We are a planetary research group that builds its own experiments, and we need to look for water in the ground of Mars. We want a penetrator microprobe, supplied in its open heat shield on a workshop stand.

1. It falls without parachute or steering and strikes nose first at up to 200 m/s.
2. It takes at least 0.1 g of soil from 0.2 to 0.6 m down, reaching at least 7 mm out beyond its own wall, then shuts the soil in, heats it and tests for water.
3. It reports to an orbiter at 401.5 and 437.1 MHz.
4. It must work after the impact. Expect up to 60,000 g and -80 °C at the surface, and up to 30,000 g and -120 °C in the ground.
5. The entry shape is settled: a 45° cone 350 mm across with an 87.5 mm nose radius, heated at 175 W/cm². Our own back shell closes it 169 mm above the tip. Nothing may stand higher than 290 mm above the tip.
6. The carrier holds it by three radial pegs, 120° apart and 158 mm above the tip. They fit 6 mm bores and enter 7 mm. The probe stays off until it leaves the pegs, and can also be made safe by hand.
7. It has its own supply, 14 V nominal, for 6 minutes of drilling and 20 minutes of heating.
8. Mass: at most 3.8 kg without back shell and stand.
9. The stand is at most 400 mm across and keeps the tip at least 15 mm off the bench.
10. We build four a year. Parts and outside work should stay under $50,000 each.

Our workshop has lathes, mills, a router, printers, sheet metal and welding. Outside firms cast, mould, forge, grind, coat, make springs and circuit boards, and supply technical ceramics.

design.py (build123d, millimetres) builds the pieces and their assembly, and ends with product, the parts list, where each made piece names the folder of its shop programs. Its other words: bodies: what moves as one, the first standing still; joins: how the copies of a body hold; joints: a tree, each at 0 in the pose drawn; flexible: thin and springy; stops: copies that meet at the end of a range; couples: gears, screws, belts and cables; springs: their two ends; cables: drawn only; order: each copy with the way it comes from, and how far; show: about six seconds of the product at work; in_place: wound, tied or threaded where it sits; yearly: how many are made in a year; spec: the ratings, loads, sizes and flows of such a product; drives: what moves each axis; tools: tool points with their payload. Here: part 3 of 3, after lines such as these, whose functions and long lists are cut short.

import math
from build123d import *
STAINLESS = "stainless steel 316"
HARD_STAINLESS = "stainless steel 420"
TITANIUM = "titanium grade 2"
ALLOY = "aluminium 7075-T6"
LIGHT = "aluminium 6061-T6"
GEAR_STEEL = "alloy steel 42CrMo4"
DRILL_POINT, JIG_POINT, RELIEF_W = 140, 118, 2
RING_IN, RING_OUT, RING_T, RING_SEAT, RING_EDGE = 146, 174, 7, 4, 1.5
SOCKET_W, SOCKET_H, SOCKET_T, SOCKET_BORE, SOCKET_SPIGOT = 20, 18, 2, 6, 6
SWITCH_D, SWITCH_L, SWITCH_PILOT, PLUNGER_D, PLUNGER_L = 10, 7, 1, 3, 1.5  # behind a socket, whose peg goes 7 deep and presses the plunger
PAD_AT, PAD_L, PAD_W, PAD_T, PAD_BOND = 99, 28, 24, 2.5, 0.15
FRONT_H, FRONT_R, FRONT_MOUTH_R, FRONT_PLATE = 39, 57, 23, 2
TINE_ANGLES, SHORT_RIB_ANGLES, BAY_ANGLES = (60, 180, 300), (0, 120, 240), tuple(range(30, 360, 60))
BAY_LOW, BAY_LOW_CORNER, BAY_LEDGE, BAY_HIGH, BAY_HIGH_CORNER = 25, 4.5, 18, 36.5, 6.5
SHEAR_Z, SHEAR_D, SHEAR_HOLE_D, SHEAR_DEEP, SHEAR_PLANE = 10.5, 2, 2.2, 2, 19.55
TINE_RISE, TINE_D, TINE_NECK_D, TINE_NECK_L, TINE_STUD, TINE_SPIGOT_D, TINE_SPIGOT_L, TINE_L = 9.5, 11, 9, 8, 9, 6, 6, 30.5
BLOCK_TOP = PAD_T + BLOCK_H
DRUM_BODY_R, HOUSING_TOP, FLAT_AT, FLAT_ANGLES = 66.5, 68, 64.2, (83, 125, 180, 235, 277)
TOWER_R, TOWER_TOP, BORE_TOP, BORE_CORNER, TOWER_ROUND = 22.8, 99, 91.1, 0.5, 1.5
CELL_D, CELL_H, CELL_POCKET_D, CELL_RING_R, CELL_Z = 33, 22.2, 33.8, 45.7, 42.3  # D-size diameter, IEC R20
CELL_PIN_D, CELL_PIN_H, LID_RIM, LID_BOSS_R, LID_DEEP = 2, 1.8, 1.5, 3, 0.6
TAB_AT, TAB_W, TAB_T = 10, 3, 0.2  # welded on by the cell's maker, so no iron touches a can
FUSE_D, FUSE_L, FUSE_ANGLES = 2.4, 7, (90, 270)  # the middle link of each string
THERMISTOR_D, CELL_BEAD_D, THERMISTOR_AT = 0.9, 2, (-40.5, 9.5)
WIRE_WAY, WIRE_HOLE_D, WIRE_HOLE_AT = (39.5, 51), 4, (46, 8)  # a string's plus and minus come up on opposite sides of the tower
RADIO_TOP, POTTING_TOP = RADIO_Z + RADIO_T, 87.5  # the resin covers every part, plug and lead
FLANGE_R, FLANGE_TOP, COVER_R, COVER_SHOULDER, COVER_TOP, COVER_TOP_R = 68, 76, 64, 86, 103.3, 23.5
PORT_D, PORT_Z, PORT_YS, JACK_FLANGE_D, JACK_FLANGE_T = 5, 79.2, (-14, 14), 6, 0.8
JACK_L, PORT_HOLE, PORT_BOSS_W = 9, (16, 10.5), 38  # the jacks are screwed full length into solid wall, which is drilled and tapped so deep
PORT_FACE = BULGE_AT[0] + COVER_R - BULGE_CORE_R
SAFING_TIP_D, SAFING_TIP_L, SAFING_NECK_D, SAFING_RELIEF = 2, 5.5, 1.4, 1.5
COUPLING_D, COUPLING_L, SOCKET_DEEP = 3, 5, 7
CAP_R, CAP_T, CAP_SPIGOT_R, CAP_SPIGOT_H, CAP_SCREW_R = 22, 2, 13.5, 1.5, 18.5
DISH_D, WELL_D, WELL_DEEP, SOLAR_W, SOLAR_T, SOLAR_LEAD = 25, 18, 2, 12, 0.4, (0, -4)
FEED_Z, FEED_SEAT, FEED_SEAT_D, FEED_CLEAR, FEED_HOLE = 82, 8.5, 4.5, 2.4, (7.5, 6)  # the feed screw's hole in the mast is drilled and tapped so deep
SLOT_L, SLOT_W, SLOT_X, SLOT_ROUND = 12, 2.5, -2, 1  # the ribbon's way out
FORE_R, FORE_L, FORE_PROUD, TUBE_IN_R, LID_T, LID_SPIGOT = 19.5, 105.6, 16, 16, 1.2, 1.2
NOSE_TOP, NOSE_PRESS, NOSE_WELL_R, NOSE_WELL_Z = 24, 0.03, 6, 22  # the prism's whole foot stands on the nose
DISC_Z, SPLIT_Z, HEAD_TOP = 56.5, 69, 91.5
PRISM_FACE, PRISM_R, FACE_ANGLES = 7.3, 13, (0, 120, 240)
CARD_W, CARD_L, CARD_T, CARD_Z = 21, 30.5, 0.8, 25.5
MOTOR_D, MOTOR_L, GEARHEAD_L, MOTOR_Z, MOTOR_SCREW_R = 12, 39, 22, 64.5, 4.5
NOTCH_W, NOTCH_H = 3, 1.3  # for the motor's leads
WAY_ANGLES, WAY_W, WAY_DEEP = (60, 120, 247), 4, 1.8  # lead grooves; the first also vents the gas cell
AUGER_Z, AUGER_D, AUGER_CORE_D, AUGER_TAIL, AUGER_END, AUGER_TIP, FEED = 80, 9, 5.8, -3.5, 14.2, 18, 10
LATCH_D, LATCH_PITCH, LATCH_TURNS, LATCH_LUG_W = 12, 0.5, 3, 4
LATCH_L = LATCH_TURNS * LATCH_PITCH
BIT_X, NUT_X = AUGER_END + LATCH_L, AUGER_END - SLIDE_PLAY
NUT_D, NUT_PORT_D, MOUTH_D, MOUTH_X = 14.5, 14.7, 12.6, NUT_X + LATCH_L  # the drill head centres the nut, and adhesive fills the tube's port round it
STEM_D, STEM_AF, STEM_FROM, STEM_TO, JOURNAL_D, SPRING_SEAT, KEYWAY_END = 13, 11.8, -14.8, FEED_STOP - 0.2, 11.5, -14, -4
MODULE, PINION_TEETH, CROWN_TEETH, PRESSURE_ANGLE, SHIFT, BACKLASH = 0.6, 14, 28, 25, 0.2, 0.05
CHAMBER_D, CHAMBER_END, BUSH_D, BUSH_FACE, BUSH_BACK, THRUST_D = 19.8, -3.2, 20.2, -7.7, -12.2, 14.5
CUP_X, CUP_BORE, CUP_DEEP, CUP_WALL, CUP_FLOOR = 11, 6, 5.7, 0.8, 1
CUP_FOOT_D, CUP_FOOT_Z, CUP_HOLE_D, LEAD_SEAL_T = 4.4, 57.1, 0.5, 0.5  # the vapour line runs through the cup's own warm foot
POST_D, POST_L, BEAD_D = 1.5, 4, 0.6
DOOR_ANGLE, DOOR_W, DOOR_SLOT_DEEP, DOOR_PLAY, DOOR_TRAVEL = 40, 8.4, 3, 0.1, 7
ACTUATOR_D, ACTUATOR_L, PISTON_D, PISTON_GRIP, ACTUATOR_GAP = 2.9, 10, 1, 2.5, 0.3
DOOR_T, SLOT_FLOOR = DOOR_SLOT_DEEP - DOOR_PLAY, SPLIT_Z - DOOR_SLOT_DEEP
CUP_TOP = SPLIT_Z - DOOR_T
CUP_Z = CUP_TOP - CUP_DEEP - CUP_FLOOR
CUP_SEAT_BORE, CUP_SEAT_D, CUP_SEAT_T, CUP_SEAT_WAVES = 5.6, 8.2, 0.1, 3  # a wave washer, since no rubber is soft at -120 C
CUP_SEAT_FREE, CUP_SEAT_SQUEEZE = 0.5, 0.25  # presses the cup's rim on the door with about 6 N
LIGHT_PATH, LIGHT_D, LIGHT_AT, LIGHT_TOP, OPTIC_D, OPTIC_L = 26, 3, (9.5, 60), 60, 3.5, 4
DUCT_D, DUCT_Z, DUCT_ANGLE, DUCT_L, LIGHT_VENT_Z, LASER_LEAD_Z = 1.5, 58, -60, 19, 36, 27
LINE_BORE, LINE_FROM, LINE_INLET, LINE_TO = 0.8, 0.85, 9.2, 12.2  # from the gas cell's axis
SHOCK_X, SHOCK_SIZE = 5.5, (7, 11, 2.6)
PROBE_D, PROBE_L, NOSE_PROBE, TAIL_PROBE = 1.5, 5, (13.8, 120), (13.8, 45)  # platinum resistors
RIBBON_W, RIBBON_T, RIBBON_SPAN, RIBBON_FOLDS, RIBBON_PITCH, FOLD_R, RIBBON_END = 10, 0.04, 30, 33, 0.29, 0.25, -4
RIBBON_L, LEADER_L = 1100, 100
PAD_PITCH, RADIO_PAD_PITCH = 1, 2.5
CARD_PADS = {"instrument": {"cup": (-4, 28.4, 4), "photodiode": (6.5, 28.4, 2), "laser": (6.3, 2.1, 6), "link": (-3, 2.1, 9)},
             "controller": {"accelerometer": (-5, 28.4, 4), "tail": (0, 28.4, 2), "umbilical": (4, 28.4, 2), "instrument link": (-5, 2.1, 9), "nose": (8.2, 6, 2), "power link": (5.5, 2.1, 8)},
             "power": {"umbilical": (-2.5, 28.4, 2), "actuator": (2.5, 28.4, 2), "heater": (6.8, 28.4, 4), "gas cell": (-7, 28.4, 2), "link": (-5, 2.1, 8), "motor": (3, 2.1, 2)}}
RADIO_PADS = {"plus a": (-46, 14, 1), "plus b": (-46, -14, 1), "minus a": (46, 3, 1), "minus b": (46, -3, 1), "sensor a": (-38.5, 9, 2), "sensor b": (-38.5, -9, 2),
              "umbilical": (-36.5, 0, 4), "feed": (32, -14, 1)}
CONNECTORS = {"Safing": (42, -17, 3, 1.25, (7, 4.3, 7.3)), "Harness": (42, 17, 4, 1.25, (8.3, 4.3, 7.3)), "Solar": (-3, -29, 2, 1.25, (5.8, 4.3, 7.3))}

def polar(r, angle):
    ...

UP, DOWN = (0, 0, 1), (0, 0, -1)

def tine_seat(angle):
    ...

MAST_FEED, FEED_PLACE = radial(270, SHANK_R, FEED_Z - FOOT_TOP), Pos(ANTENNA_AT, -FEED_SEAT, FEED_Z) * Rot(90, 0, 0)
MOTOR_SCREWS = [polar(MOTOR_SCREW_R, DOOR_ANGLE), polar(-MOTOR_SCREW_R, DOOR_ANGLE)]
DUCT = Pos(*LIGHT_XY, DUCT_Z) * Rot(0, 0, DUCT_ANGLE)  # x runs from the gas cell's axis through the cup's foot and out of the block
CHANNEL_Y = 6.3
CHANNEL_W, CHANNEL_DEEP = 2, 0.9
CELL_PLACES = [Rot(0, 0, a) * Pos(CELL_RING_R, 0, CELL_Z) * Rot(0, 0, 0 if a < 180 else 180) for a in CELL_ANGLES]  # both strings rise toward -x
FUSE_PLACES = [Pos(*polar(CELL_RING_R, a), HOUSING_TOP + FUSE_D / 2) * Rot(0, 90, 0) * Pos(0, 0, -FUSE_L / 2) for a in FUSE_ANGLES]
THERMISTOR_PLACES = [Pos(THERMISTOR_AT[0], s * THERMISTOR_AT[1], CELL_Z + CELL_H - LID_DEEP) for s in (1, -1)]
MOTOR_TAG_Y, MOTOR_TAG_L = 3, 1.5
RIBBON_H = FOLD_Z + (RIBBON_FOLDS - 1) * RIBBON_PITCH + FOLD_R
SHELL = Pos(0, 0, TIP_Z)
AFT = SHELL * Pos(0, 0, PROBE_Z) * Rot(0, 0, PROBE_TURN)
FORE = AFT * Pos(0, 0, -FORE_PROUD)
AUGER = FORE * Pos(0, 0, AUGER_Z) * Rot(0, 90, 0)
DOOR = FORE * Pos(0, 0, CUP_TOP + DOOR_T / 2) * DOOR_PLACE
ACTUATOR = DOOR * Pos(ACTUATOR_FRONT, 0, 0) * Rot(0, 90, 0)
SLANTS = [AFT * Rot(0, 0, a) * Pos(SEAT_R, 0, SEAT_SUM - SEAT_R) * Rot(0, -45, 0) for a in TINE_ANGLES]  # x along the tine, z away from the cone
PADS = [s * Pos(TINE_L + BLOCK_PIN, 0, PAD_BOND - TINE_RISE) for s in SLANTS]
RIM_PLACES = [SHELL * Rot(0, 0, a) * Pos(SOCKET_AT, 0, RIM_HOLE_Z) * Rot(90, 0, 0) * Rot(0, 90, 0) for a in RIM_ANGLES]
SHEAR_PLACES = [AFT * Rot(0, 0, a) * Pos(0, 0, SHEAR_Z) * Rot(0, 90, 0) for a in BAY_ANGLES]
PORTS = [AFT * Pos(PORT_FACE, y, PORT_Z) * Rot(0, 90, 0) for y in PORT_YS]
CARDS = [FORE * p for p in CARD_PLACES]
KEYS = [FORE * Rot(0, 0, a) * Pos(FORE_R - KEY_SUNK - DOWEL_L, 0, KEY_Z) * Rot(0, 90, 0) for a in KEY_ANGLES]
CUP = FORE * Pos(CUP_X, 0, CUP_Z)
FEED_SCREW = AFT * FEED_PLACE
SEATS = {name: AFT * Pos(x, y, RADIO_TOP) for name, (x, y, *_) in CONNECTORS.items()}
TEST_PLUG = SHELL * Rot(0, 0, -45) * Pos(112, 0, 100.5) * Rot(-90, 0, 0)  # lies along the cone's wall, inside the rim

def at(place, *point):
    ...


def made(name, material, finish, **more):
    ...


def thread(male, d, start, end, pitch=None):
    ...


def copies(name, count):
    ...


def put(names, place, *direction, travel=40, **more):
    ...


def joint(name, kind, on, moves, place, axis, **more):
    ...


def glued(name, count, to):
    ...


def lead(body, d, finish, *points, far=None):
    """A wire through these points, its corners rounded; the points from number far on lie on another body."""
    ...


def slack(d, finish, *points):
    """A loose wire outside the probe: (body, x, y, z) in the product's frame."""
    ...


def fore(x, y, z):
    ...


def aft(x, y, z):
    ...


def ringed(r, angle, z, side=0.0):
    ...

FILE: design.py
def card_pad(board, name, pin, lift=0.0):
    x, y, pins = CARD_PADS[board][name]
    return at(CARDS[list(CARD_PADS).index(board)], x + (pin - (pins - 1) / 2) * PAD_PITCH, y, CARD_T + lift)


def down_to(board, name, pin, angle, side, r=15.1):
    """From a groove's lower end to a pad near the board's top."""
    return [ringed(r, angle, CARD_Z + CARD_PADS[board][name][1], side), card_pad(board, name, pin, 2), card_pad(board, name, pin)]


def radio(name, pin=0, lift=0.0):
    x, y, pins = RADIO_PADS[name]
    return aft(x + (pin - (pins - 1) / 2) * RADIO_PAD_PITCH, y, RADIO_TOP + lift)


def plugged(name, pin, *loop):
    """A service loop through these (radius, angle, height), then down into its connector. It lets the cover stand 60 mm up while the plugs are mated."""
    x, y, pins, pitch, (_, _, height) = CONNECTORS[name]
    along, apart = (pin - (pins - 1) / 2) * pitch, (pin - (pins - 1) / 2) * 0.7
    return [*[aft(*polar(r + apart, angle), z) for r, angle, z in loop], aft(x + along, y, loop[-1][2]), at(SEATS[name], along, 0, height)]


def tab(cell, pole, z):
    """Over the end of a cell's plus (1) or minus (-1) tab."""
    return at(AFT * CELL_PLACES[cell], 0, pole * TAB_AT, z - CELL_Z)


# Supply and signals
#   BUS: two strings of four tabbed cells, 6 to 14 V, 1.5 A at most. Each string has a 2 A fuse as its middle link; its leads are soldered to the radio board and potted.
#        There the strings join through diodes, and a MOSFET switches the bus. No plug, jack or loose lead carries the cells' current.
#        The safing pin, and on the carrier the pressed separation switch, each ground that MOSFET's driver (3 uA). If their leads tear, the probe stays on.
#        Both must stay open for 2 to 5 s before the bus comes on, and the switch turns it off again within 0.3 s.
#        Only after it has felt the entry does the radio's processor hold the bus on, in case the switch's torn wires touch. The safing pin overrides that too.
#   3.3 V aft, 150 mA: regulator on the radio board, for the transceiver (401.5 and 437.1 MHz), its processor, cell thermistors and solar cell.
#        The descent accelerometer is not needed after the impact and may break; resistors part it from the rail and the serial bus.
#   Umbilical: BUS through a 1.5 A fuse and its return to the power board, two data lines to the controller board.
#        Each data line enters the radio through a resistor and a Zener diode, so the radio lives on if a torn ribbon puts BUS on it.
#   3.3 V fore, 150 mA: regulator on the power board, over the flex links to the controller and instrument boards.
#   Gearmotor (80 mA running): H-bridge for 4.5 to 33 V on the power board, from BUS; forward drills, backward latches the auger.
#        The bridge chops through a choke, and limits start and stall to 125 mA, which is 0.39 N m at the gearhead and 88 N on the teeth.
#   Door actuator (0.4 to 1 A, once): between an arming and a firing MOSFET, with a bleed resistor across it.
#   Heaters of cup, vapour line and gas cell (0.47 A together): one MOSFET, so the vapour's way is warm whenever the cup is. Motor, actuator and heaters work in turn.
#   Laser (60 mA, swept by the controller's DAC), its heater (50 mA) and thermistor: instrument board.
#   Impact accelerometer and soil thermometers: controller board.
#   There is no brake, encoder or stop button; the controller times the drill and reads its current from the bridge's shunt, 0.2 V at 80 mA.
RED, BLACK, WHITE, AMBER, COPPER = "red plastic", "black plastic", "white plastic", "#c8801e plastic", "#8a6a4a plastic"
TAB_Z, LINK_Z, CHANNEL_Z = CELL_Z + CELL_H + CELL_PIN_H + TAB_T, HOUSING_TOP + FUSE_D / 2, HEAD_TOP - CHANNEL_DEEP / 2
RIBBON_TOP, NOTCH_Z, LOOP_Z = HEAD_TOP + RIBBON_H, NOSE_TOP + NOTCH_H / 2, POTTING_TOP - 1.3
CABLES = []
for s, string, name, fuse, sensor in zip((1, -1), ((0, 1, 2, 3), (7, 6, 5, 4)), "ab", FUSE_PLACES, THERMISTOR_PLACES):
    CABLES += [lead("aftbody", 0.6, RED, tab(a, 1, TAB_Z), tab(a, 1, LINK_Z), tab(b, -1, LINK_Z), tab(b, -1, TAB_Z)) for a, b in (string[:2], string[2:])]
    CABLES += [lead("aftbody", 0.6, RED, tab(k, pole, TAB_Z), tab(k, pole, LINK_Z), at(AFT * fuse, 0, 0, end)) for k, pole, end in ((string[1], 1, FUSE_L), (string[2], -1, 0))]
    CABLES += [lead("aftbody", 0.6, colour, tab(k, pole, TAB_Z), tab(k, pole, RADIO_TOP + 3), radio(f"{end} {name}", lift=3), radio(f"{end} {name}"))
               for k, pole, end, colour in ((string[3], 1, "plus", RED), (string[0], -1, "minus", BLACK))]
    CABLES += [lead("aftbody", 0.25, WHITE, at(AFT * sensor, 0, e, CELL_BEAD_D), aft(THERMISTOR_AT[0], s * THERMISTOR_AT[1] + e, LINK_Z), aft(1 - WIRE_HOLE_AT[0], s * WIRE_HOLE_AT[1] + e, LINK_Z),
                    aft(1 - WIRE_HOLE_AT[0], s * WIRE_HOLE_AT[1] + e, RADIO_TOP + 2), radio(f"sensor {name}", pin, 2), radio(f"sensor {name}", pin)) for pin, e in enumerate((-0.2, 0.2))]
CABLES.append(lead("aftbody", 0.5, COPPER, at(FEED_SCREW, 0, -1.4, 2), radio("feed", lift=FEED_Z - 1.4 - RADIO_TOP), radio("feed")))

for pin, (e, colour) in enumerate(((-1, RED), (1, BLACK))):
    CABLES += [
        lead("aftbody", 0.3, colour, aft(0.3 * e, SOLAR_LEAD[1], COVER_TOP + CAP_T - WELL_DEEP), aft(0.3 * e, SOLAR_LEAD[1], TOWER_TOP + 0.3), aft(0.3 * e, -TOWER_R - 0.5, TOWER_TOP + 0.3),
             aft(0.3 * e, -TOWER_R - 0.5, LOOP_Z), *plugged("Solar", pin, (26, -112, LOOP_Z), (29, -145, LOOP_Z), (38, -150, LOOP_Z), (38, -120, LOOP_Z))),
        lead("aftbody", 0.5, WHITE, aft(PORT_FACE - JACK_L, PORT_YS[0] + e, PORT_Z), aft(PORT_FACE - PORT_HOLE[0], PORT_YS[0] + e, PORT_Z),
             *plugged("Safing", 2 * pin, (50.5, -35, 82), (47, -60, 84), (45, -85, LOOP_Z), (35, -85, LOOP_Z), (36, -55, LOOP_Z))),
        lead("forebody", 0.3, colour, fore(-0.6, e * MOTOR_TAG_Y, NOTCH_Z), ringed(4.5, FACE_ANGLES[2], NOTCH_Z, -0.5 * e), ringed(10, FACE_ANGLES[2], NOTCH_Z, -0.5 * e),
             card_pad("power", "motor", 1 - pin, 1.9), card_pad("power", "motor", 1 - pin)),
        lead("forebody", 0.25, colour, at(ACTUATOR, 0, 0.3 * e, -ACTUATOR_L), ringed(15.2, WAY_ANGLES[2], CUP_TOP + DOOR_T / 2, 0.9 + 0.2 * e), *down_to("power", "actuator", pin, WAY_ANGLES[2], 0.9 + 0.2 * e, 15.2)),
        lead("forebody", 0.25, colour, at(CUP, 1.3, 0.4 * e, CUP_FOOT_Z - CUP_Z), fore(CUP_X + 1.3, 0.4 * e, 55.6), ringed(14.4 + 0.3 * e, 325, 55.6), ringed(14.4 + 0.3 * e, 300, 55.6),
             card_pad("power", "heater", pin, 2.5), card_pad("power", "heater", pin)),
        lead("forebody", 0.12, colour, at(FORE * DUCT, LINE_TO, 0.2 * e, 0), at(FORE * DUCT, LINE_TO + 0.4, 0.2 * e, 0), at(FORE * DUCT, LINE_TO + 0.4, 0.2 * e, 54.8 - DUCT_Z),
             ringed(14.4 + 0.3 * e, 325, 54.8), ringed(14.4 + 0.3 * e, 300, 54.8), card_pad("power", "heater", 2 + pin, 1.5), card_pad("power", "heater", 2 + pin)),
        lead("forebody", 0.2, colour, ringed(LIGHT_AT[0] + LIGHT_D / 2 - 0.1, LIGHT_AT[1], LIGHT_VENT_Z + 0.4 * e), ringed(14.8, LIGHT_AT[1], LIGHT_VENT_Z + 0.4 * e),
             *[ringed(14.8, a, LIGHT_VENT_Z + 0.4 * e + (a - LIGHT_AT[1]) / 8) for a in range(80, 201, 20)], card_pad("power", "gas cell", pin, 2.5), card_pad("power", "gas cell", pin)),
        lead("forebody", 0.3, colour, fore(-2 + 0.3 * e, -2, HEAD_TOP - 0.15), fore(-2 + 0.3 * e, -7, CHANNEL_Z), ringed(15.1, WAY_ANGLES[2], CHANNEL_Z, -0.3 + 0.2 * e), *down_to("power", "umbilical", pin, WAY_ANGLES[2], -0.3 + 0.2 * e)),
        lead("forebody", 0.25, WHITE, fore(-2.4 + 0.15 * e, 2, HEAD_TOP - 0.13), fore(-2.4 + 0.15 * e, 6.8, CHANNEL_Z), ringed(15.1, 120, CHANNEL_Z, 0.6 + 0.15 * e), *down_to("controller", "umbilical", pin, 120, 0.6 + 0.15 * e)),
        lead("forebody", 0.2, WHITE, fore(polar(*TAIL_PROBE)[0], polar(*TAIL_PROBE)[1] + 0.12 * e, HEAD_TOP - CHANNEL_DEEP + 0.1), fore(SHOCK_X, CHANNEL_Y + 0.5 + 0.12 * e, CHANNEL_Z), fore(-2, 7.3 + 0.12 * e, CHANNEL_Z),
             ringed(15.1, 120, CHANNEL_Z, 0.12 * e), *down_to("controller", "tail", pin, 120, 0.12 * e)),
        lead("forebody", 0.2, WHITE, ringed(NOSE_PROBE[0], 120, NOSE_TOP, 0.3 * e), ringed(NOSE_PROBE[0], 120, CARD_Z + CARD_PADS["controller"]["nose"][1], 0.3 * e), card_pad("controller", "nose", pin, 2.5), card_pad("controller", "nose", pin)),
        lead("forebody", 0.25, colour, ringed(LIGHT_AT[0], 60, LIGHT_TOP + OPTIC_L, 0.3 * e), ringed(LIGHT_AT[0], 60, 67.5, 0.3 * e), ringed(15.1, 60, 67.5, 0.3 * e), *down_to("instrument", "photodiode", pin, 60, 0.3 * e)),
        lead("forebody", 0.12, WHITE, at(CUP, 0.1 * e, 0, POST_L), fore(CUP_X + 0.1 * e, 0, 55), card_pad("instrument", "cup", 2 + pin, 1.5), card_pad("instrument", "cup", 2 + pin)),
        lead("forebody", 0.12, WHITE, at(CUP, 0.1 * e, CUP_BORE / 2 - 0.5, CUP_FLOOR), at(CUP, 0.1 * e, CUP_BORE / 2 - 0.5, -0.7), at(CUP, 0.1 * e, 0.45, -0.7), fore(CUP_X + 0.1 * e, 0.45, 54.6),
             card_pad("instrument", "cup", pin, 1.5), card_pad("instrument", "cup", pin)),
    ]
CABLES += [lead("aftbody", 0.5, colour, aft(PORT_FACE - JACK_L, PORT_YS[1] + 0.7 * (pin - 1.5), PORT_Z), aft(PORT_FACE - PORT_HOLE[0], PORT_YS[1] + 0.7 * (pin - 1.5), PORT_Z),
                *plugged("Harness", pin, (50.5, 35, 82), (47, 60, 84), (45, 85, LOOP_Z), (35, 85, LOOP_Z), (36, 55, LOOP_Z)))
           for pin, colour in enumerate((RED, BLACK, WHITE, BLACK))]
CABLES += [lead("forebody", 0.12, colour, ringed(LIGHT_AT[0], 60, LIGHT_TOP - LIGHT_PATH - OPTIC_L, 0.14 * (pin - 2.5)), ringed(LIGHT_AT[0], 60, LASER_LEAD_Z, 0.14 * (pin - 2.5)),
                ringed(14.6, 60, LASER_LEAD_Z, 0.14 * (pin - 2.5)), card_pad("instrument", "laser", pin, 3), card_pad("instrument", "laser", pin))
           for pin, colour in enumerate((RED, BLACK, RED, BLACK, WHITE, WHITE))]
CABLES += [
    lead("forebody", 0.4, BLACK, fore(SHOCK_X - 2, SHOCK_SIZE[1] / 2 + 0.2, CHANNEL_Z), fore(-1.9, 7.1, CHANNEL_Z), ringed(15.1, 120, CHANNEL_Z, -0.55), *down_to("controller", "accelerometer", 1.5, 120, -0.55)),
    lead("forebody", 0.3, AMBER, card_pad("instrument", "link", 4), card_pad("instrument", "link", 4, 5), ringed(15, 15, 29.5), ringed(15, 38, 29.5), ringed(15, 60, 29.5), ringed(15, 80, 29),
         card_pad("controller", "instrument link", 4, 4), card_pad("controller", "instrument link", 4)),
    lead("forebody", 0.3, AMBER, card_pad("controller", "power link", 3.5), card_pad("controller", "power link", 3.5, 4), ringed(15, 180, 28), card_pad("power", "link", 3.5, 4), card_pad("power", "link", 3.5)),
]
CABLES += [lead("forebody", RIBBON_T, AMBER, fore(SLOT_X, y, RIBBON_TOP), fore(SLOT_X, y, FORE_L - 0.5), aft(SLOT_X, y, BORE_TOP), aft(SLOT_X, y, TOWER_TOP + 0.3),
                aft(-TOWER_R - 0.4, y, TOWER_TOP + 0.3), aft(-TOWER_R - 0.4, y, RADIO_TOP + RIBBON_T / 2), aft(RADIO_PADS["umbilical"][0], y, RADIO_TOP + RIBBON_T / 2), far=(2, "aftbody"))
           for y in [(pin - 1.5) * RADIO_PAD_PITCH for pin in range(4)]]
PLUG_ENDS = [at(PORTS[1], *polar(1.3, a), 7.8) for a in (90, 210, 330)]
CABLES += [
    slack(0.8, COPPER, ("aftbody", *PLUG_ENDS[0]), ("aftbody", 84, 8, 132), ("aftbody", 96, 22, 141), ("shell", 111, 45, 158), ("shell", 122, 64, 174), ("shell", *at(RIM_PLACES[0], -1.5, 0, -SOCKET_T - SWITCH_L))),
    slack(0.8, COPPER, ("aftbody", *PLUG_ENDS[1]), ("aftbody", 85, 6, 131), ("aftbody", 103, 18, 140), ("shell", 122, 40, 156), ("shell", 127, 57, 172), ("shell", *at(RIM_PLACES[0], 1.5, 0, -SOCKET_T - SWITCH_L))),
    slack(1, COPPER, ("aftbody", *PLUG_ENDS[2]), ("aftbody", 86, 2, 131), ("aftbody", 106, -14, 141), ("aftbody", 111, -40, 139),
          ("aftbody", 97, -61, 126), ("aftbody", *at(TEST_PLUG, 0, 0, 12))),
]

PROBE_GRAMS, STAND_GRAMS = 3420, 755  # sums of the pieces; the probe's includes shield and cone
JACK_THREAD = thread(True, PORT_D, (0, 0, -JACK_L), (0, 0, 0))
OUT = {"release": 600, "separation": 200}
product = {
    "name": "Mars microprobe",
    "yearly": 4,
    "pieces": {
        **made("Stand ring", "ABS", "#b8860b plastic"),
        **made("Stand drum", "aluminium 5052-H32", "aluminium"),
        **made("Rim socket", TITANIUM, "#6b5640 paint"),
        **made("Cone pad", TITANIUM, "#55504c paint"),
        **made("Tine block", TITANIUM, "stainless steel"),
        **made("Tine", TITANIUM, "titanium", threads=[thread(True, 6, (0, 0, -TINE_STUD), (0, 0, -RELIEF_W))]),
        **made("Ribbed front", TITANIUM, "titanium", threads=[thread(False, 6, Vector(p), Vector(p) + Vector(d) * (TINE_STUD + 1.5)) for p, d in map(tine_seat, TINE_ANGLES)]),
        **made("Housing", ALLOY, "#8a4526 paint"),
        **made("Bore plug", "aluminium 5052-H32", "aluminium"),
        **made("Electronics plate", LIGHT, "copper"),
        **made("Antenna foot", "phenolic laminate", "#c9a47c plastic"),
        **made("Board insulator", "PET", "white plastic"),
        **made("Radio board", "FR4", "green"),
        **made("Ribbon clamp", LIGHT, "aluminium"),
        **made("Cover", LIGHT, "#d9bb62 paint", threads=[thread(False, PORT_D, (PORT_FACE, y, PORT_Z), (PORT_FACE - PORT_HOLE[1], y, PORT_Z)) for y in PORT_YS]),
        **made("Safing pin", STAINLESS, "stainless steel", threads=[thread(True, SAFING_TIP_D, (0, 0, -SAFING_TIP_L), (0, 0, -SAFING_RELIEF))]),
        **made("Cap", TITANIUM, "stainless steel"),
        **made("Antenna mast", ALLOY, "#9a9478 paint", threads=[thread(False, 2, Vector(MAST_FEED[0]), Vector(MAST_FEED[0]) + Vector(MAST_FEED[1]) * FEED_HOLE[1])]),
        **made("Whisker", "stainless spring steel 301", "stainless steel", flexible=True),
        **made("Tube", GEAR_STEEL, "stainless steel"),
        **made("Nose", HARD_STAINLESS, "stainless steel"),
        **made("Tail lid", STAINLESS, "stainless steel"),
        **made("Science block", ALLOY, "aluminium"),
        **made("Drill head", ALLOY, "aluminium"),
        **made("Tail clamp", STAINLESS, "stainless steel"),
        **made("Pinion", GEAR_STEEL, "blackened steel"),
        **made("Crown gear", GEAR_STEEL, "blackened steel"),
        **made("Drill stem", GEAR_STEEL, "dark grey paint"),
        **made("Gear bush", "phosphor bronze", "bronze"),
        **made("Jam nut", "phosphor bronze", "bronze", threads=[thread(False, LATCH_D, (0, 0, NUT_X), (0, 0, MOUTH_X), LATCH_PITCH)]),
        **made("Auger", HARD_STAINLESS, "stainless steel"),
        **made("Bit", HARD_STAINLESS, "stainless steel"),
        **made("Outer feed spring", "stainless steel 304", "stainless steel"),
        **made("Inner feed spring", "stainless steel 304", "stainless steel"),
        **made("Port cover", STAINLESS, "stainless steel", threads=[thread(True, LATCH_D, (0, 0, AUGER_END), (0, 0, BIT_X), LATCH_PITCH)]),
        **made("Sample door", "phenolic laminate", "#8a6a2a plastic"),
        **made("Sensor post", "phenolic laminate", "#8a6a2a plastic"),
        **made("Instrument board", "FR4", "green"),
        **made("Controller board", "FR4", "green"),
        **made("Power board", "FR4", "green"),
        "Heat shield": {"bought": "silica fibre ceramic ablator filled with silicone (SIRCA), 350 x 169 x 10, shaped to size", "finish": "#e4e8ec ceramic", "material": "ceramic", "grams": 420},
        "Inner cone": {"bought": "silicon carbide ceramic shell 318 x 158 x 0.8, ground to size", "finish": "#4a4542 ceramic", "material": "ceramic", "grams": 360},
        "Rim bead": {"bought": "RTV silicone adhesive, cured on the cone's edge", "finish": "#8a1e28 rubber", "material": "silicone"},
        "Separation switch": {"bought": "plunger switch, closed while pressed, 14 V 0.1 A, 6 mm pilot", "finish": "brass", "grams": 3},
        "Breakaway pin": {"bought": "threaded shear pin M3, 2 mm neck", "finish": "stainless steel", "grams": 0.9, "threads": [thread(True, 3, (0, 0, BLOCK_TOP), (0, 0, PAD_T + 0.6))]},
        "Breakaway pin tip": {"bought": "threaded shear pin M3, 2 mm neck", "finish": "stainless steel", "grams": 0.05},
        "Shear pin": {"bought": "threaded shear pin M4, 2 mm neck", "finish": "brass", "grams": 1.1, "threads": [thread(True, 4, (0, 0, BAY_LOW), (0, 0, SHEAR_PLANE + 1))]},
        "Shear pin tip": {"bought": "threaded shear pin M4, 2 mm neck", "finish": "brass", "grams": 0.05},
        "Dowel": {"bought": "ISO2338 3x8"},
        "Core dowel": {"bought": "ISO2338 1.5x6"},
        "Core key": {"bought": "ISO2338 3x8"},
        "Front screw": {"bought": "ISO4762 M3x16", "finish": "stainless steel"},
        "Cover screw": {"bought": "ISO4762 M3x16", "finish": "brass"},
        "Feed screw": {"bought": "ISO4762 M2x8", "finish": "brass"},
        "Board screw": {"bought": "ISO4762 M2.5x6", "finish": "stainless steel"},
        "Clamp screw": {"bought": "ISO4762 M2x8", "finish": "stainless steel"},
        "Tail screw": {"bought": "ISO4762 M1.6x5", "finish": "stainless steel"},
        "Cap screw": {"bought": "ISO10642 M2x5", "finish": "blackened steel"},
        "Core screw": {"bought": "ISO4762 M2x20", "finish": "stainless steel"},
        "Motor screw": {"bought": "ISO4762 M1.6x5", "finish": "stainless steel"},
        "Cell": {"bought": "lithium thionyl chloride primary cell 3.6 V 2 Ah, 33 x 22.2, with welded tabs and insulated lid", "finish": "stainless steel", "grams": 40},
        "String fuse": {"bought": "axial fuse 2 A fast, 2.4 x 7, epoxy coated", "finish": "green plastic", "grams": 0.2},
        "Cell sleeve": {"bought": "adhesive-lined heat-shrink end cap 33 x 22.5", "finish": "blue plastic", "material": "PET", "grams": 1},
        "Cell potting": {"bought": "epoxy potting resin", "finish": "#a8742a plastic", "material": "resin", "grams": 0.6},
        "Link potting": {"bought": "syntactic epoxy potting resin, 0.6 g/cm3", "finish": "#d8cfb4 plastic", "material": "resin", "grams": 25},
        "Radio potting": {"bought": "syntactic epoxy potting resin, 0.6 g/cm3", "finish": "#d8cfb4 plastic", "material": "resin", "grams": 60},
        "Card potting": {"bought": "cryogenic polyurethane potting resin", "finish": "#a8742a plastic", "material": "resin", "grams": 17},
        "Foot fillet": {"bought": "polyurethane staking resin, cured round the antenna's foot", "finish": "#8a5a2a plastic", "material": "resin"},
        "Plate grommet": {"bought": "nylon grommet sleeve 4 x 3", "finish": "white plastic", "material": "PA6"},
        "Cap grommet": {"bought": "nylon grommet sleeve 2 x 1.5", "finish": "white plastic", "material": "PA6"},
        "Lead seal": {"bought": "silicone sealant, cured round the cup's leads", "finish": "red rubber", "material": "silicone"},
        "Laser grommet": {"bought": "nylon grommet sleeve 1.5 x 1.7", "finish": "white plastic", "material": "PA6"},
        "Vent grommet": {"bought": "nylon grommet sleeve 1.5 x 1.7", "finish": "white plastic", "material": "PA6"},
        "Safing connector": {"bought": "JST GH header with plug, 3 pins, 1 A", "finish": "white plastic", "grams": 0.25},
        "Harness connector": {"bought": "JST GH header with plug, 4 pins, 1 A", "finish": "white plastic", "grams": 0.3},
        "Solar connector": {"bought": "JST GH header with plug, 2 pins, 1 A", "finish": "white plastic", "grams": 0.2},
        "Clamp pad": {"bought": "silicone pad 6 x 11 x 1", "finish": "red rubber", "material": "silicone"},
        "Tail pad": {"bought": "silicone pad 4 x 10 x 0.5", "finish": "red rubber", "material": "silicone"},
        # 10k at -80 C, in the middle of their dividers' range
        "Cell thermistor": {"bought": "coated bead thermistor 100 ohm, B 2500", "finish": "black plastic", "grams": 0.02},
        "Cup thermistor": {"bought": "bead thermistor 100 ohm, B 2500", "finish": "black plastic", "grams": 0.002},
        "Safing jack": {"bought": "switching jack M2 in an M5 body, 14 V 0.1 A, closed while plugged", "finish": "blackened steel", "grams": 1,
                        "threads": [JACK_THREAD, thread(False, SAFING_TIP_D, (0, 0, JACK_FLANGE_T), (0, 0, JACK_FLANGE_T - SOCKET_DEEP))]},
        "Harness socket": {"bought": "keyed nano circular socket in an M5 body, screw coupling, 4 pins, 3 A", "finish": "blackened steel", "grams": 1,
                           "threads": [JACK_THREAD, thread(False, COUPLING_D, (0, 0, JACK_FLANGE_T), (0, 0, JACK_FLANGE_T - SOCKET_DEEP))]},
        "Harness plug": {"bought": "keyed nano circular plug, screw coupling, 4 pins, 3 A", "finish": "blackened steel", "grams": 1,
                         "threads": [thread(True, COUPLING_D, (0, 0, -COUPLING_L), (0, 0, 0))]},
        "Test plug": {"bought": "two-pin test plug on its lead", "finish": "#b8860b plastic", "grams": 2},
        "Solar cell": {"bought": "thin-film solar cell 12 x 12, 0.6 V", "finish": "#2a2456 plastic", "grams": 0.1},
        "Gearmotor": {"bought": "planetary gear motor 12 mm, 12 V 1 W, 20 rpm, 0.25 N m, 0.4 N m peak", "finish": "stainless steel", "grams": 27,
                      "threads": [thread(False, 1.6, (x, y, 0), (x, y, -3.5)) for x, y in MOTOR_SCREWS]},
        "Motor shaft": {"bought": "planetary gear motor 12 mm, 12 V 1 W, 20 rpm, 0.25 N m, 0.4 N m peak", "finish": "stainless steel", "grams": 1},
        "Door actuator": {"bought": "pyrotechnic piston actuator, 7 mm stroke, 50 N, 14 ohm, fires at 0.35 A", "finish": "brass", "grams": 0.4},
        "Door piston": {"bought": "pyrotechnic piston actuator, 7 mm stroke, 50 N, 14 ohm, fires at 0.35 A", "finish": "stainless steel", "grams": 0.1},
        "Sample cup": {"bought": "alumina crucible 6 x 5.7 with foot and embedded nichrome winding, 12 V 3 W", "finish": "white ceramic", "material": "ceramic", "grams": 0.5},
        "Cup seat": {"bought": f"wave washer {CUP_SEAT_BORE} x {CUP_SEAT_D} x {CUP_SEAT_T}, {CUP_SEAT_WAVES} waves, {CUP_SEAT_FREE} high", "finish": "stainless steel",
                     "material": "stainless spring steel 301", "flexible": True},
        "Vapour line": {"bought": "heated capillary 0.8 x 11 in an aerogel jacket, 12 V 0.3 W", "finish": "#c8801e plastic", "grams": 0.02},
        "Gas cell": {"bought": "heated alumina gas cell 1.6 x 26 with sapphire windows, in an aerogel jacket, 12 V 1.5 W", "finish": "white ceramic", "material": "ceramic", "grams": 0.15},
        "Laser": {"bought": "tunable laser diode 1.37 um with thermistor and 0.16 W heater on its submount, 3.4 mm can", "finish": "brass", "grams": 0.3},
        "Photodiode": {"bought": "InGaAs photodiode, 3.4 mm can", "finish": "brass", "grams": 0.3},
        "Impact accelerometer": {"bought": "piezoresistive shock accelerometer, 60000 g", "finish": "stainless steel", "grams": 1.5},
        "Soil thermometer": {"bought": "platinum resistor Pt1000, 1.5 x 5", "finish": "white ceramic", "grams": 0.05},
        "Umbilical ribbon": {"bought": f"polyimide flex circuit board {RIBBON_W} x {RIBBON_T} x {RIBBON_L}, concertina folded, with a {LEADER_L} mm leader", "finish": "#c8801e plastic", "grams": 1, "flexible": True},
    },
    "bodies": {
        "shell": ["Stand ring-1", "Stand drum-1", "Stand ring-2", "Heat shield-1", "Inner cone-1", "Rim bead-1"],
        "aftbody": ["Housing-1", "Ribbed front-1", "Bore plug-1", "Electronics plate-1", "Antenna foot-1", "Feed screw-1", "Board insulator-1", "Radio board-1", "Ribbon clamp-1", "Clamp pad-1", "Cover-1",
                    "Safing connector-1", "Harness connector-1", "Solar connector-1", "Foot fillet-1", "Link potting-1", "Radio potting-1", *copies("Cell sleeve", 8), *copies("String fuse", 2),
                    "Safing jack-1", "Safing pin-1", "Harness socket-1", "Harness plug-1", "Test plug-1", "Cap-1", "Solar cell-1", "Antenna mast-1",
                    *copies("Breakaway pin", 3), *copies("Tine block", 3), *copies("Tine", 3), *copies("Dowel", 3), *copies("Front screw", 6), *copies("Shear pin", 6),
                    "Cap grommet-1", *copies("Plate grommet", 4), *copies("Cell potting", 8), *copies("Cell", 8), *copies("Cell thermistor", 2), *copies("Board screw", 4), *copies("Clamp screw", 2), *copies("Cover screw", 8),
                    *copies("Cap screw", 7), *copies("Whisker", 8)],
        "forebody": ["Tube-1", "Nose-1", "Tail lid-1", *copies("Core key", 3), "Science block-1", "Drill head-1", "Core dowel-1", "Gearmotor-1", "Gear bush-1", "Jam nut-1",
                     "Door actuator-1", "Lead seal-1", "Cup seat-1", "Laser grommet-1", "Vent grommet-1", "Sample cup-1", "Sensor post-1", "Photodiode-1", "Laser-1", "Impact accelerometer-1", "Instrument board-1", "Controller board-1",
                     "Power board-1", "Umbilical ribbon-1", *copies("Shear pin tip", 6), *copies("Core screw", 2), *copies("Motor screw", 2),
                     "Vapour line-1", "Gas cell-1", "Card potting-1", "Tail clamp-1", "Tail pad-1", *copies("Tail screw", 2), *copies("Cup thermistor", 2), *copies("Soil thermometer", 2)],
        "pinion": ["Motor shaft-1", "Pinion-1"],
        "spindle": ["Crown gear-1", "Drill stem-1", "Outer feed spring-1", "Inner feed spring-1"],
        "bit": ["Auger-1", "Port cover-1", "Bit-1"],
        "door": ["Sample door-1", "Door piston-1"],
    },
    # Every screw and threaded pin is locked with adhesive; the latch thread, the gears and the bush's collar get a dry film of molybdenum disulphide instead.
    "joins": [
        # Each tine is screwed home dry, then TIG-welded all round in argon, right through to its stud, with a fillet 1 wide that runs 3 up the neck
        *[[c, "Ribbed front-1", "weld"] for c in copies("Tine", 3)],
        ["Stand drum-1", "Stand ring-1", "glue"], ["Stand ring-2", "Stand drum-1", "glue"], ["Heat shield-1", "Stand ring-2", "rests"], ["Inner cone-1", "Heat shield-1", "glue"],
        ["Rim bead-1", "Inner cone-1", "glue"], *glued("Rim socket", 3, "Inner cone-1"), *glued("Cone pad", 3, "Inner cone-1"), ["Separation switch-1", "Rim socket-1", "glue"],
        *[[f"{a}-{k}", f"{b}-{k}", "glue"] for a, b in (("Tine block", "Tine"), ("Breakaway pin tip", "Cone pad")) for k in (1, 2, 3)], *glued("Dowel", 3, "Housing-1"),
        ["Bore plug-1", "Housing-1", "glue"], *glued("Cell potting", 8, "Housing-1"), *[[f"{name}-{k}", f"Cell sleeve-{k}", "glue"] for name in ("Cell", "Cell potting") for k in range(1, 9)],
        *glued("Plate grommet", 4, "Electronics plate-1"), ["Cap grommet-1", "Cap-1", "glue"], ["Lead seal-1", "Science block-1", "glue"],
        ["Laser grommet-1", "Science block-1", "glue"], ["Vent grommet-1", "Science block-1", "glue"], ["Cell thermistor-1", "Cell-4", "glue"], ["Cell thermistor-2", "Cell-5", "glue"],
        ["Link potting-1", "Housing-1", "glue"], *glued("String fuse", 2, "Link potting-1"), ["Radio potting-1", "Radio board-1", "glue"], ["Radio potting-1", "Cover-1", "glue"],
        *[[f"{name} connector-1", "Radio board-1", "solder"] for name in CONNECTORS],
        ["Antenna foot-1", "Electronics plate-1", "glue"], ["Antenna mast-1", "Antenna foot-1", "glue"], ["Foot fillet-1", "Cover-1", "glue"], ["Foot fillet-1", "Antenna foot-1", "glue"],
        ["Solar cell-1", "Cap-1", "glue"], ["Clamp pad-1", "Ribbon clamp-1", "glue"], *glued("Whisker", 8, "Antenna mast-1"),
        ["Nose-1", "Tube-1", "press"], ["Tail lid-1", "Tube-1", "glue"], *glued("Core key", 3, "Tube-1"), ["Tail pad-1", "Tail clamp-1", "glue"],
        ["Core dowel-1", "Science block-1", "glue"], ["Pinion-1", "Motor shaft-1", "glue"], ["Drill stem-1", "Crown gear-1", "glue"], ["Bit-1", "Auger-1", "glue"], ["Port cover-1", "Bit-1", "glue"],
        ["Gear bush-1", "Drill head-1", "glue"], ["Jam nut-1", "Drill head-1", "glue"], ["Jam nut-1", "Tube-1", "glue"], ["Gearmotor-1", "Science block-1", "glue"],
        ["Door actuator-1", "Science block-1", "glue"], ["Sample door-1", "Door piston-1", "glue"],
        ["Sensor post-1", "Sample cup-1", "glue"], ["Cup thermistor-1", "Sensor post-1", "glue"], ["Cup thermistor-2", "Sample cup-1", "glue"],
        ["Vapour line-1", "Sample cup-1", "glue"], ["Gas cell-1", "Science block-1", "glue"], ["Card potting-1", "Science block-1", "glue"],
        ["Photodiode-1", "Science block-1", "glue"], ["Laser-1", "Science block-1", "glue"], ["Impact accelerometer-1", "Drill head-1", "glue"],
        ["Soil thermometer-1", "Nose-1", "glue"], ["Soil thermometer-2", "Drill head-1", "glue"], ["Umbilical ribbon-1", "Drill head-1", "glue"],
        *[[f"{name} board-1", "Science block-1", "glue"] for name in ("Instrument", "Controller", "Power")],
    ],
    "joints": [
        joint("release", "slide", "shell", "aftbody", AFT, UP, range=[0, 600], comes_out=True, holds_by=["Breakaway pin-1", "Breakaway pin tip-1"]),
        joint("separation", "slide", "aftbody", "forebody", AFT * Pos(0, 0, FRONT_H), DOWN, range=[0, 600], comes_out=True, after={"release": 600}, holds_by=["Shear pin-1", "Shear pin tip-1"]),
        joint("motor", "hinge", "forebody", "pinion", FORE * Pos(0, 0, MOTOR_Z), DOWN),
        joint("auger", "hinge", "forebody", "spindle", AUGER * Pos(0, 0, (BUSH_FACE + BUSH_BACK) / 2), UP),
        # The first three turns screw the cover out of the jam nut, 1.5 mm, all inside the tube's skin; then the springs feed.
        joint("feed", "slide", "spindle", "bit", AUGER, UP, range=[0, FEED], after=OUT, holds_by=["Port cover-1", "Jam nut-1"]),
        joint("door", "slide", "forebody", "door", DOOR, (1, 0, 0), range=[0, DOOR_TRAVEL]),  # the actuator's stroke ends it
    ],
    "stops": [{"joint": "release", "at": 0, "between": ["Tine block-1", "Cone pad-1"]}, {"joint": "separation", "at": 0, "between": ["Tail lid-1", "Bore plug-1"]},
              {"joint": "feed", "at": FEED, "between": ["Auger-1", "Drill head-1"]}],
    "couples": [{"follows": "motor", "drive": "auger", "ratio": CROWN_TEETH / PINION_TEETH, "between": ["Pinion-1", "Crown gear-1"]}],
    "springs": [{"copy": f"{name} feed spring-1", "from": ["spindle", at(AUGER, 0, 0, SPRING_SEAT)], "to": ["bit", at(AUGER, 0, 0, AUGER_TAIL)]} for name in ("Outer", "Inner")],
    # At the auger: twice the gearmotor's rated torque, or its torque at the bridge's limit, of which the dry-lubricated stage passes 70 %, less 0.04 N m for the springs' thrust on the bush
    "drives": [{"joint": "auger", "by": ["Gearmotor-1", "Motor shaft-1"], "rated": 0.3, "peak": 0.5, "speed": 60, "brake": False},
               {"joint": "door", "by": ["Door actuator-1", "Door piston-1"], "rated": 50, "peak": 50, "speed": 700, "brake": False}],
    "tools": [{"on": "Bit-1", "at": at(AUGER, 0, 0, AUGER_TIP), "payload_kg": 0.0001}],
    "cables": CABLES,
    "order": [
        {"group": "spindle", "steps": [{"put": ["Drill stem-1"]}, put("Crown gear-1", AUGER, *DOWN), put("Inner feed spring-1", AUGER, *UP), put("Outer feed spring-1", AUGER, *UP)]},
        # Once the bush is in, the auger is pushed back and a pin is dropped through the head's hole into its neck.
        {"group": "head", "steps": [
            {"put": ["Drill head-1"]}, put("Auger-1", AUGER, *DOWN), put("@spindle", AUGER, *DOWN), put("Gear bush-1", AUGER, *DOWN),
            put(["Impact accelerometer-1", "Soil thermometer-2"], FORE, *UP)]},
        {"group": "cup", "steps": [{"put": ["Sample cup-1"]}, put("Sensor post-1", FORE, *UP), put(copies("Cup thermistor", 2), FORE, *UP)]},
        {"group": "door", "steps": [{"put": ["Door actuator-1", "Door piston-1"]}, put("Sample door-1", DOOR, 1, 0, 0)]},
        {"group": "core", "steps": [
            {"put": ["Science block-1"]}, put(["Gearmotor-1", "Motor shaft-1"], FORE, *DOWN, travel=60), put(copies("Motor screw", 2), FORE, *UP),
            put(["Gas cell-1", "Cup seat-1"], FORE, *UP), put("@cup", FORE, *UP), put("Vapour line-1", FORE * DUCT, 1, 0, 0), {"put": ["Lead seal-1"], "in_place": "poured"},
            put(["Photodiode-1", "Core dowel-1"], FORE, *UP), put("Laser-1", FORE, *DOWN),
            put(["Laser grommet-1", "Vent grommet-1"], FORE, *polar(1, LIGHT_AT[1]), 0), put("@door", FORE, *UP), put("Pinion-1", FORE, *UP), put("@head", FORE, *UP),
            put(copies("Core screw", 2), FORE, *UP), *[put(f"{name} board-1", place, *UP) for name, place in zip(("Instrument", "Controller", "Power"), CARDS)]]},
        {"group": "nose", "steps": [{"put": ["Nose-1"]}, put("Soil thermometer-1", FORE, *UP)]},
        {"group": "tail clamp", "steps": [{"put": ["Tail clamp-1"]}, put("Tail pad-1", FORE, *DOWN)]},
        {"group": "umbilical", "steps": [{"put": ["Umbilical ribbon-1"]}, put("@tail clamp", FORE, 0, 1, 0)]},
        # The core is wired, tested and potted in the open. The tube slides on dry, with the auger still pinned back; keys and nut are then bonded from outside.
        {"group": "forebody", "steps": [
            {"put": ["@core"]}, put("@nose", FORE, *DOWN), {"put": ["Card potting-1"], "in_place": "poured"}, put("Tube-1", FORE, *UP, travel=90),
            *[put(f"Core key-{k}", p, *UP) for k, p in enumerate(KEYS, 1)], put("Jam nut-1", AUGER, *UP), put("Port cover-1", AUGER, *UP), put("Bit-1", AUGER, *UP),
            put("@umbilical", FORE, *UP), put(copies("Tail screw", 2), FORE, *UP), put("Tail lid-1", FORE, *UP)]},
        {"group": "antenna", "steps": [{"put": ["Antenna foot-1"]}, put("Antenna mast-1", AFT, *UP), put("Feed screw-1", FEED_SCREW, *UP)]},
        {"group": "radio", "steps": [{"put": ["Radio board-1"]}, put([f"{name} connector-1" for name in CONNECTORS], AFT, *UP)]},
        {"group": "plate", "steps": [{"put": ["Electronics plate-1"]}, put(copies("Plate grommet", 4), AFT, *UP), put("Board insulator-1", AFT, *UP), put("@radio", AFT, *UP),
                                     put(copies("Board screw", 4), AFT, *UP), put("@antenna", AFT, *UP)]},
        {"group": "cap", "steps": [{"put": ["Cap-1"]}, put("Cap grommet-1", AFT, *UP), put("Solar cell-1", AFT, *UP)]},
        {"group": "cover", "steps": [{"put": ["Cover-1"]}, put(["Safing jack-1", "Harness socket-1"], AFT, 1, 0, 0), put("Safing pin-1", AFT, 1, 0, 0),
                                     put("@cap", AFT, *UP), put(copies("Cap screw", 7), AFT, *UP)]},
        {"group": "clamp", "steps": [{"put": ["Ribbon clamp-1"]}, put("Clamp pad-1", AFT, *DOWN)]},
        *[{"group": f"cell {k}", "steps": [{"put": [f"Cell-{k}"]}, put(f"Cell sleeve-{k}", AFT, *DOWN)]} for k in range(1, 9)],
        # Each mount is pinned together on the bench. Its block and its pad are bonded wet, so the probe is the jig that places the pads in the cone.
        *[{"group": f"mount {k}", "steps": [{"put": [f"Tine block-{k}"]}, put([f"Breakaway pin-{k}", f"Breakaway pin tip-{k}"], p, *UP), put(f"Cone pad-{k}", p, *DOWN)]}
          for k, p in enumerate(PADS, 1)],
        {"group": "front", "steps": [{"put": ["Ribbed front-1"]}, *[put(f"Tine-{k}", s, 1, 0, 0) for k, s in enumerate(SLANTS, 1)]]},
        # The fuses are the last links to be made. The ribbon's leader is drawn through the roof before the forebody enters the bore.
        {"group": "probe", "steps": [
            {"put": ["Housing-1"]}, put(["Bore plug-1", "Dowel-1"], AFT, *DOWN, travel=80), put("@front", AFT, *DOWN), put(copies("Front screw", 6), AFT, *DOWN),
            *[put(f"@cell {k}", AFT, *UP) for k in range(1, 9)], {"put": copies("Cell potting", 8), "in_place": "poured"},
            put(["Dowel-2", "Dowel-3", *copies("Cell thermistor", 2), *copies("String fuse", 2)], AFT, *UP), put("@plate", AFT, *UP), {"put": ["Link potting-1"], "in_place": "poured"},
            put("@forebody", AFT, *DOWN, travel=110), *[put([f"Shear pin-{k + 1}", f"Shear pin tip-{k + 1}"], p, *UP) for k, p in enumerate(SHEAR_PLACES)],
            put("@clamp", AFT, *UP), put(copies("Clamp screw", 2), AFT, *UP), put("@cover", AFT, *UP, travel=165), put(copies("Cover screw", 8), AFT, *UP),
            {"put": ["Radio potting-1", "Foot fillet-1"], "in_place": "poured"}, put(copies("Whisker", 8), AFT, *UP), *[put(f"@mount {k}", s, 1, 0, 0) for k, s in enumerate(SLANTS, 1)]]},
        {"group": "shell", "steps": [
            {"put": ["Heat shield-1"]}, put("Inner cone-1", SHELL, *UP, travel=170), {"put": ["Rim bead-1"], "in_place": "poured"},
            *[put(f"Rim socket-{k + 1}", p, *DOWN) for k, p in enumerate(RIM_PLACES)], put("Separation switch-1", RIM_PLACES[0], *DOWN)]},
        {"put": ["Stand ring-1"]}, put("Stand drum-1", SHELL, *UP), put("Stand ring-2", SHELL, *UP), put("@shell", SHELL, *UP, travel=130), put("@probe", SHELL, *UP, travel=170),
        put("Harness plug-1", AFT, 1, 0, 0, travel=15), put("Test plug-1", SHELL, *UP),
    ],
    "show": [{"move": {"release": 310}, "seconds": 1.4}, {"move": {"separation": 140}, "seconds": 1.0},
             {"move": {"auger": 360 * LATCH_TURNS, "feed": LATCH_L}, "seconds": 1.2, "steady": True},
             {"move": {"auger": 2160, "feed": FEED}, "seconds": 1.8, "steady": True},
             {"move": {"door": DOOR_TRAVEL}, "seconds": 0.6}],
    "spec": {"grams": PROBE_GRAMS + STAND_GRAMS, "size": [2 * RING_OUT, 2 * RING_OUT, None], "volts": 14, "hot": {"Laser-1": 25, "Sample cup-1": 20, "Vapour line-1": 45, "Gas cell-1": 45}},
}
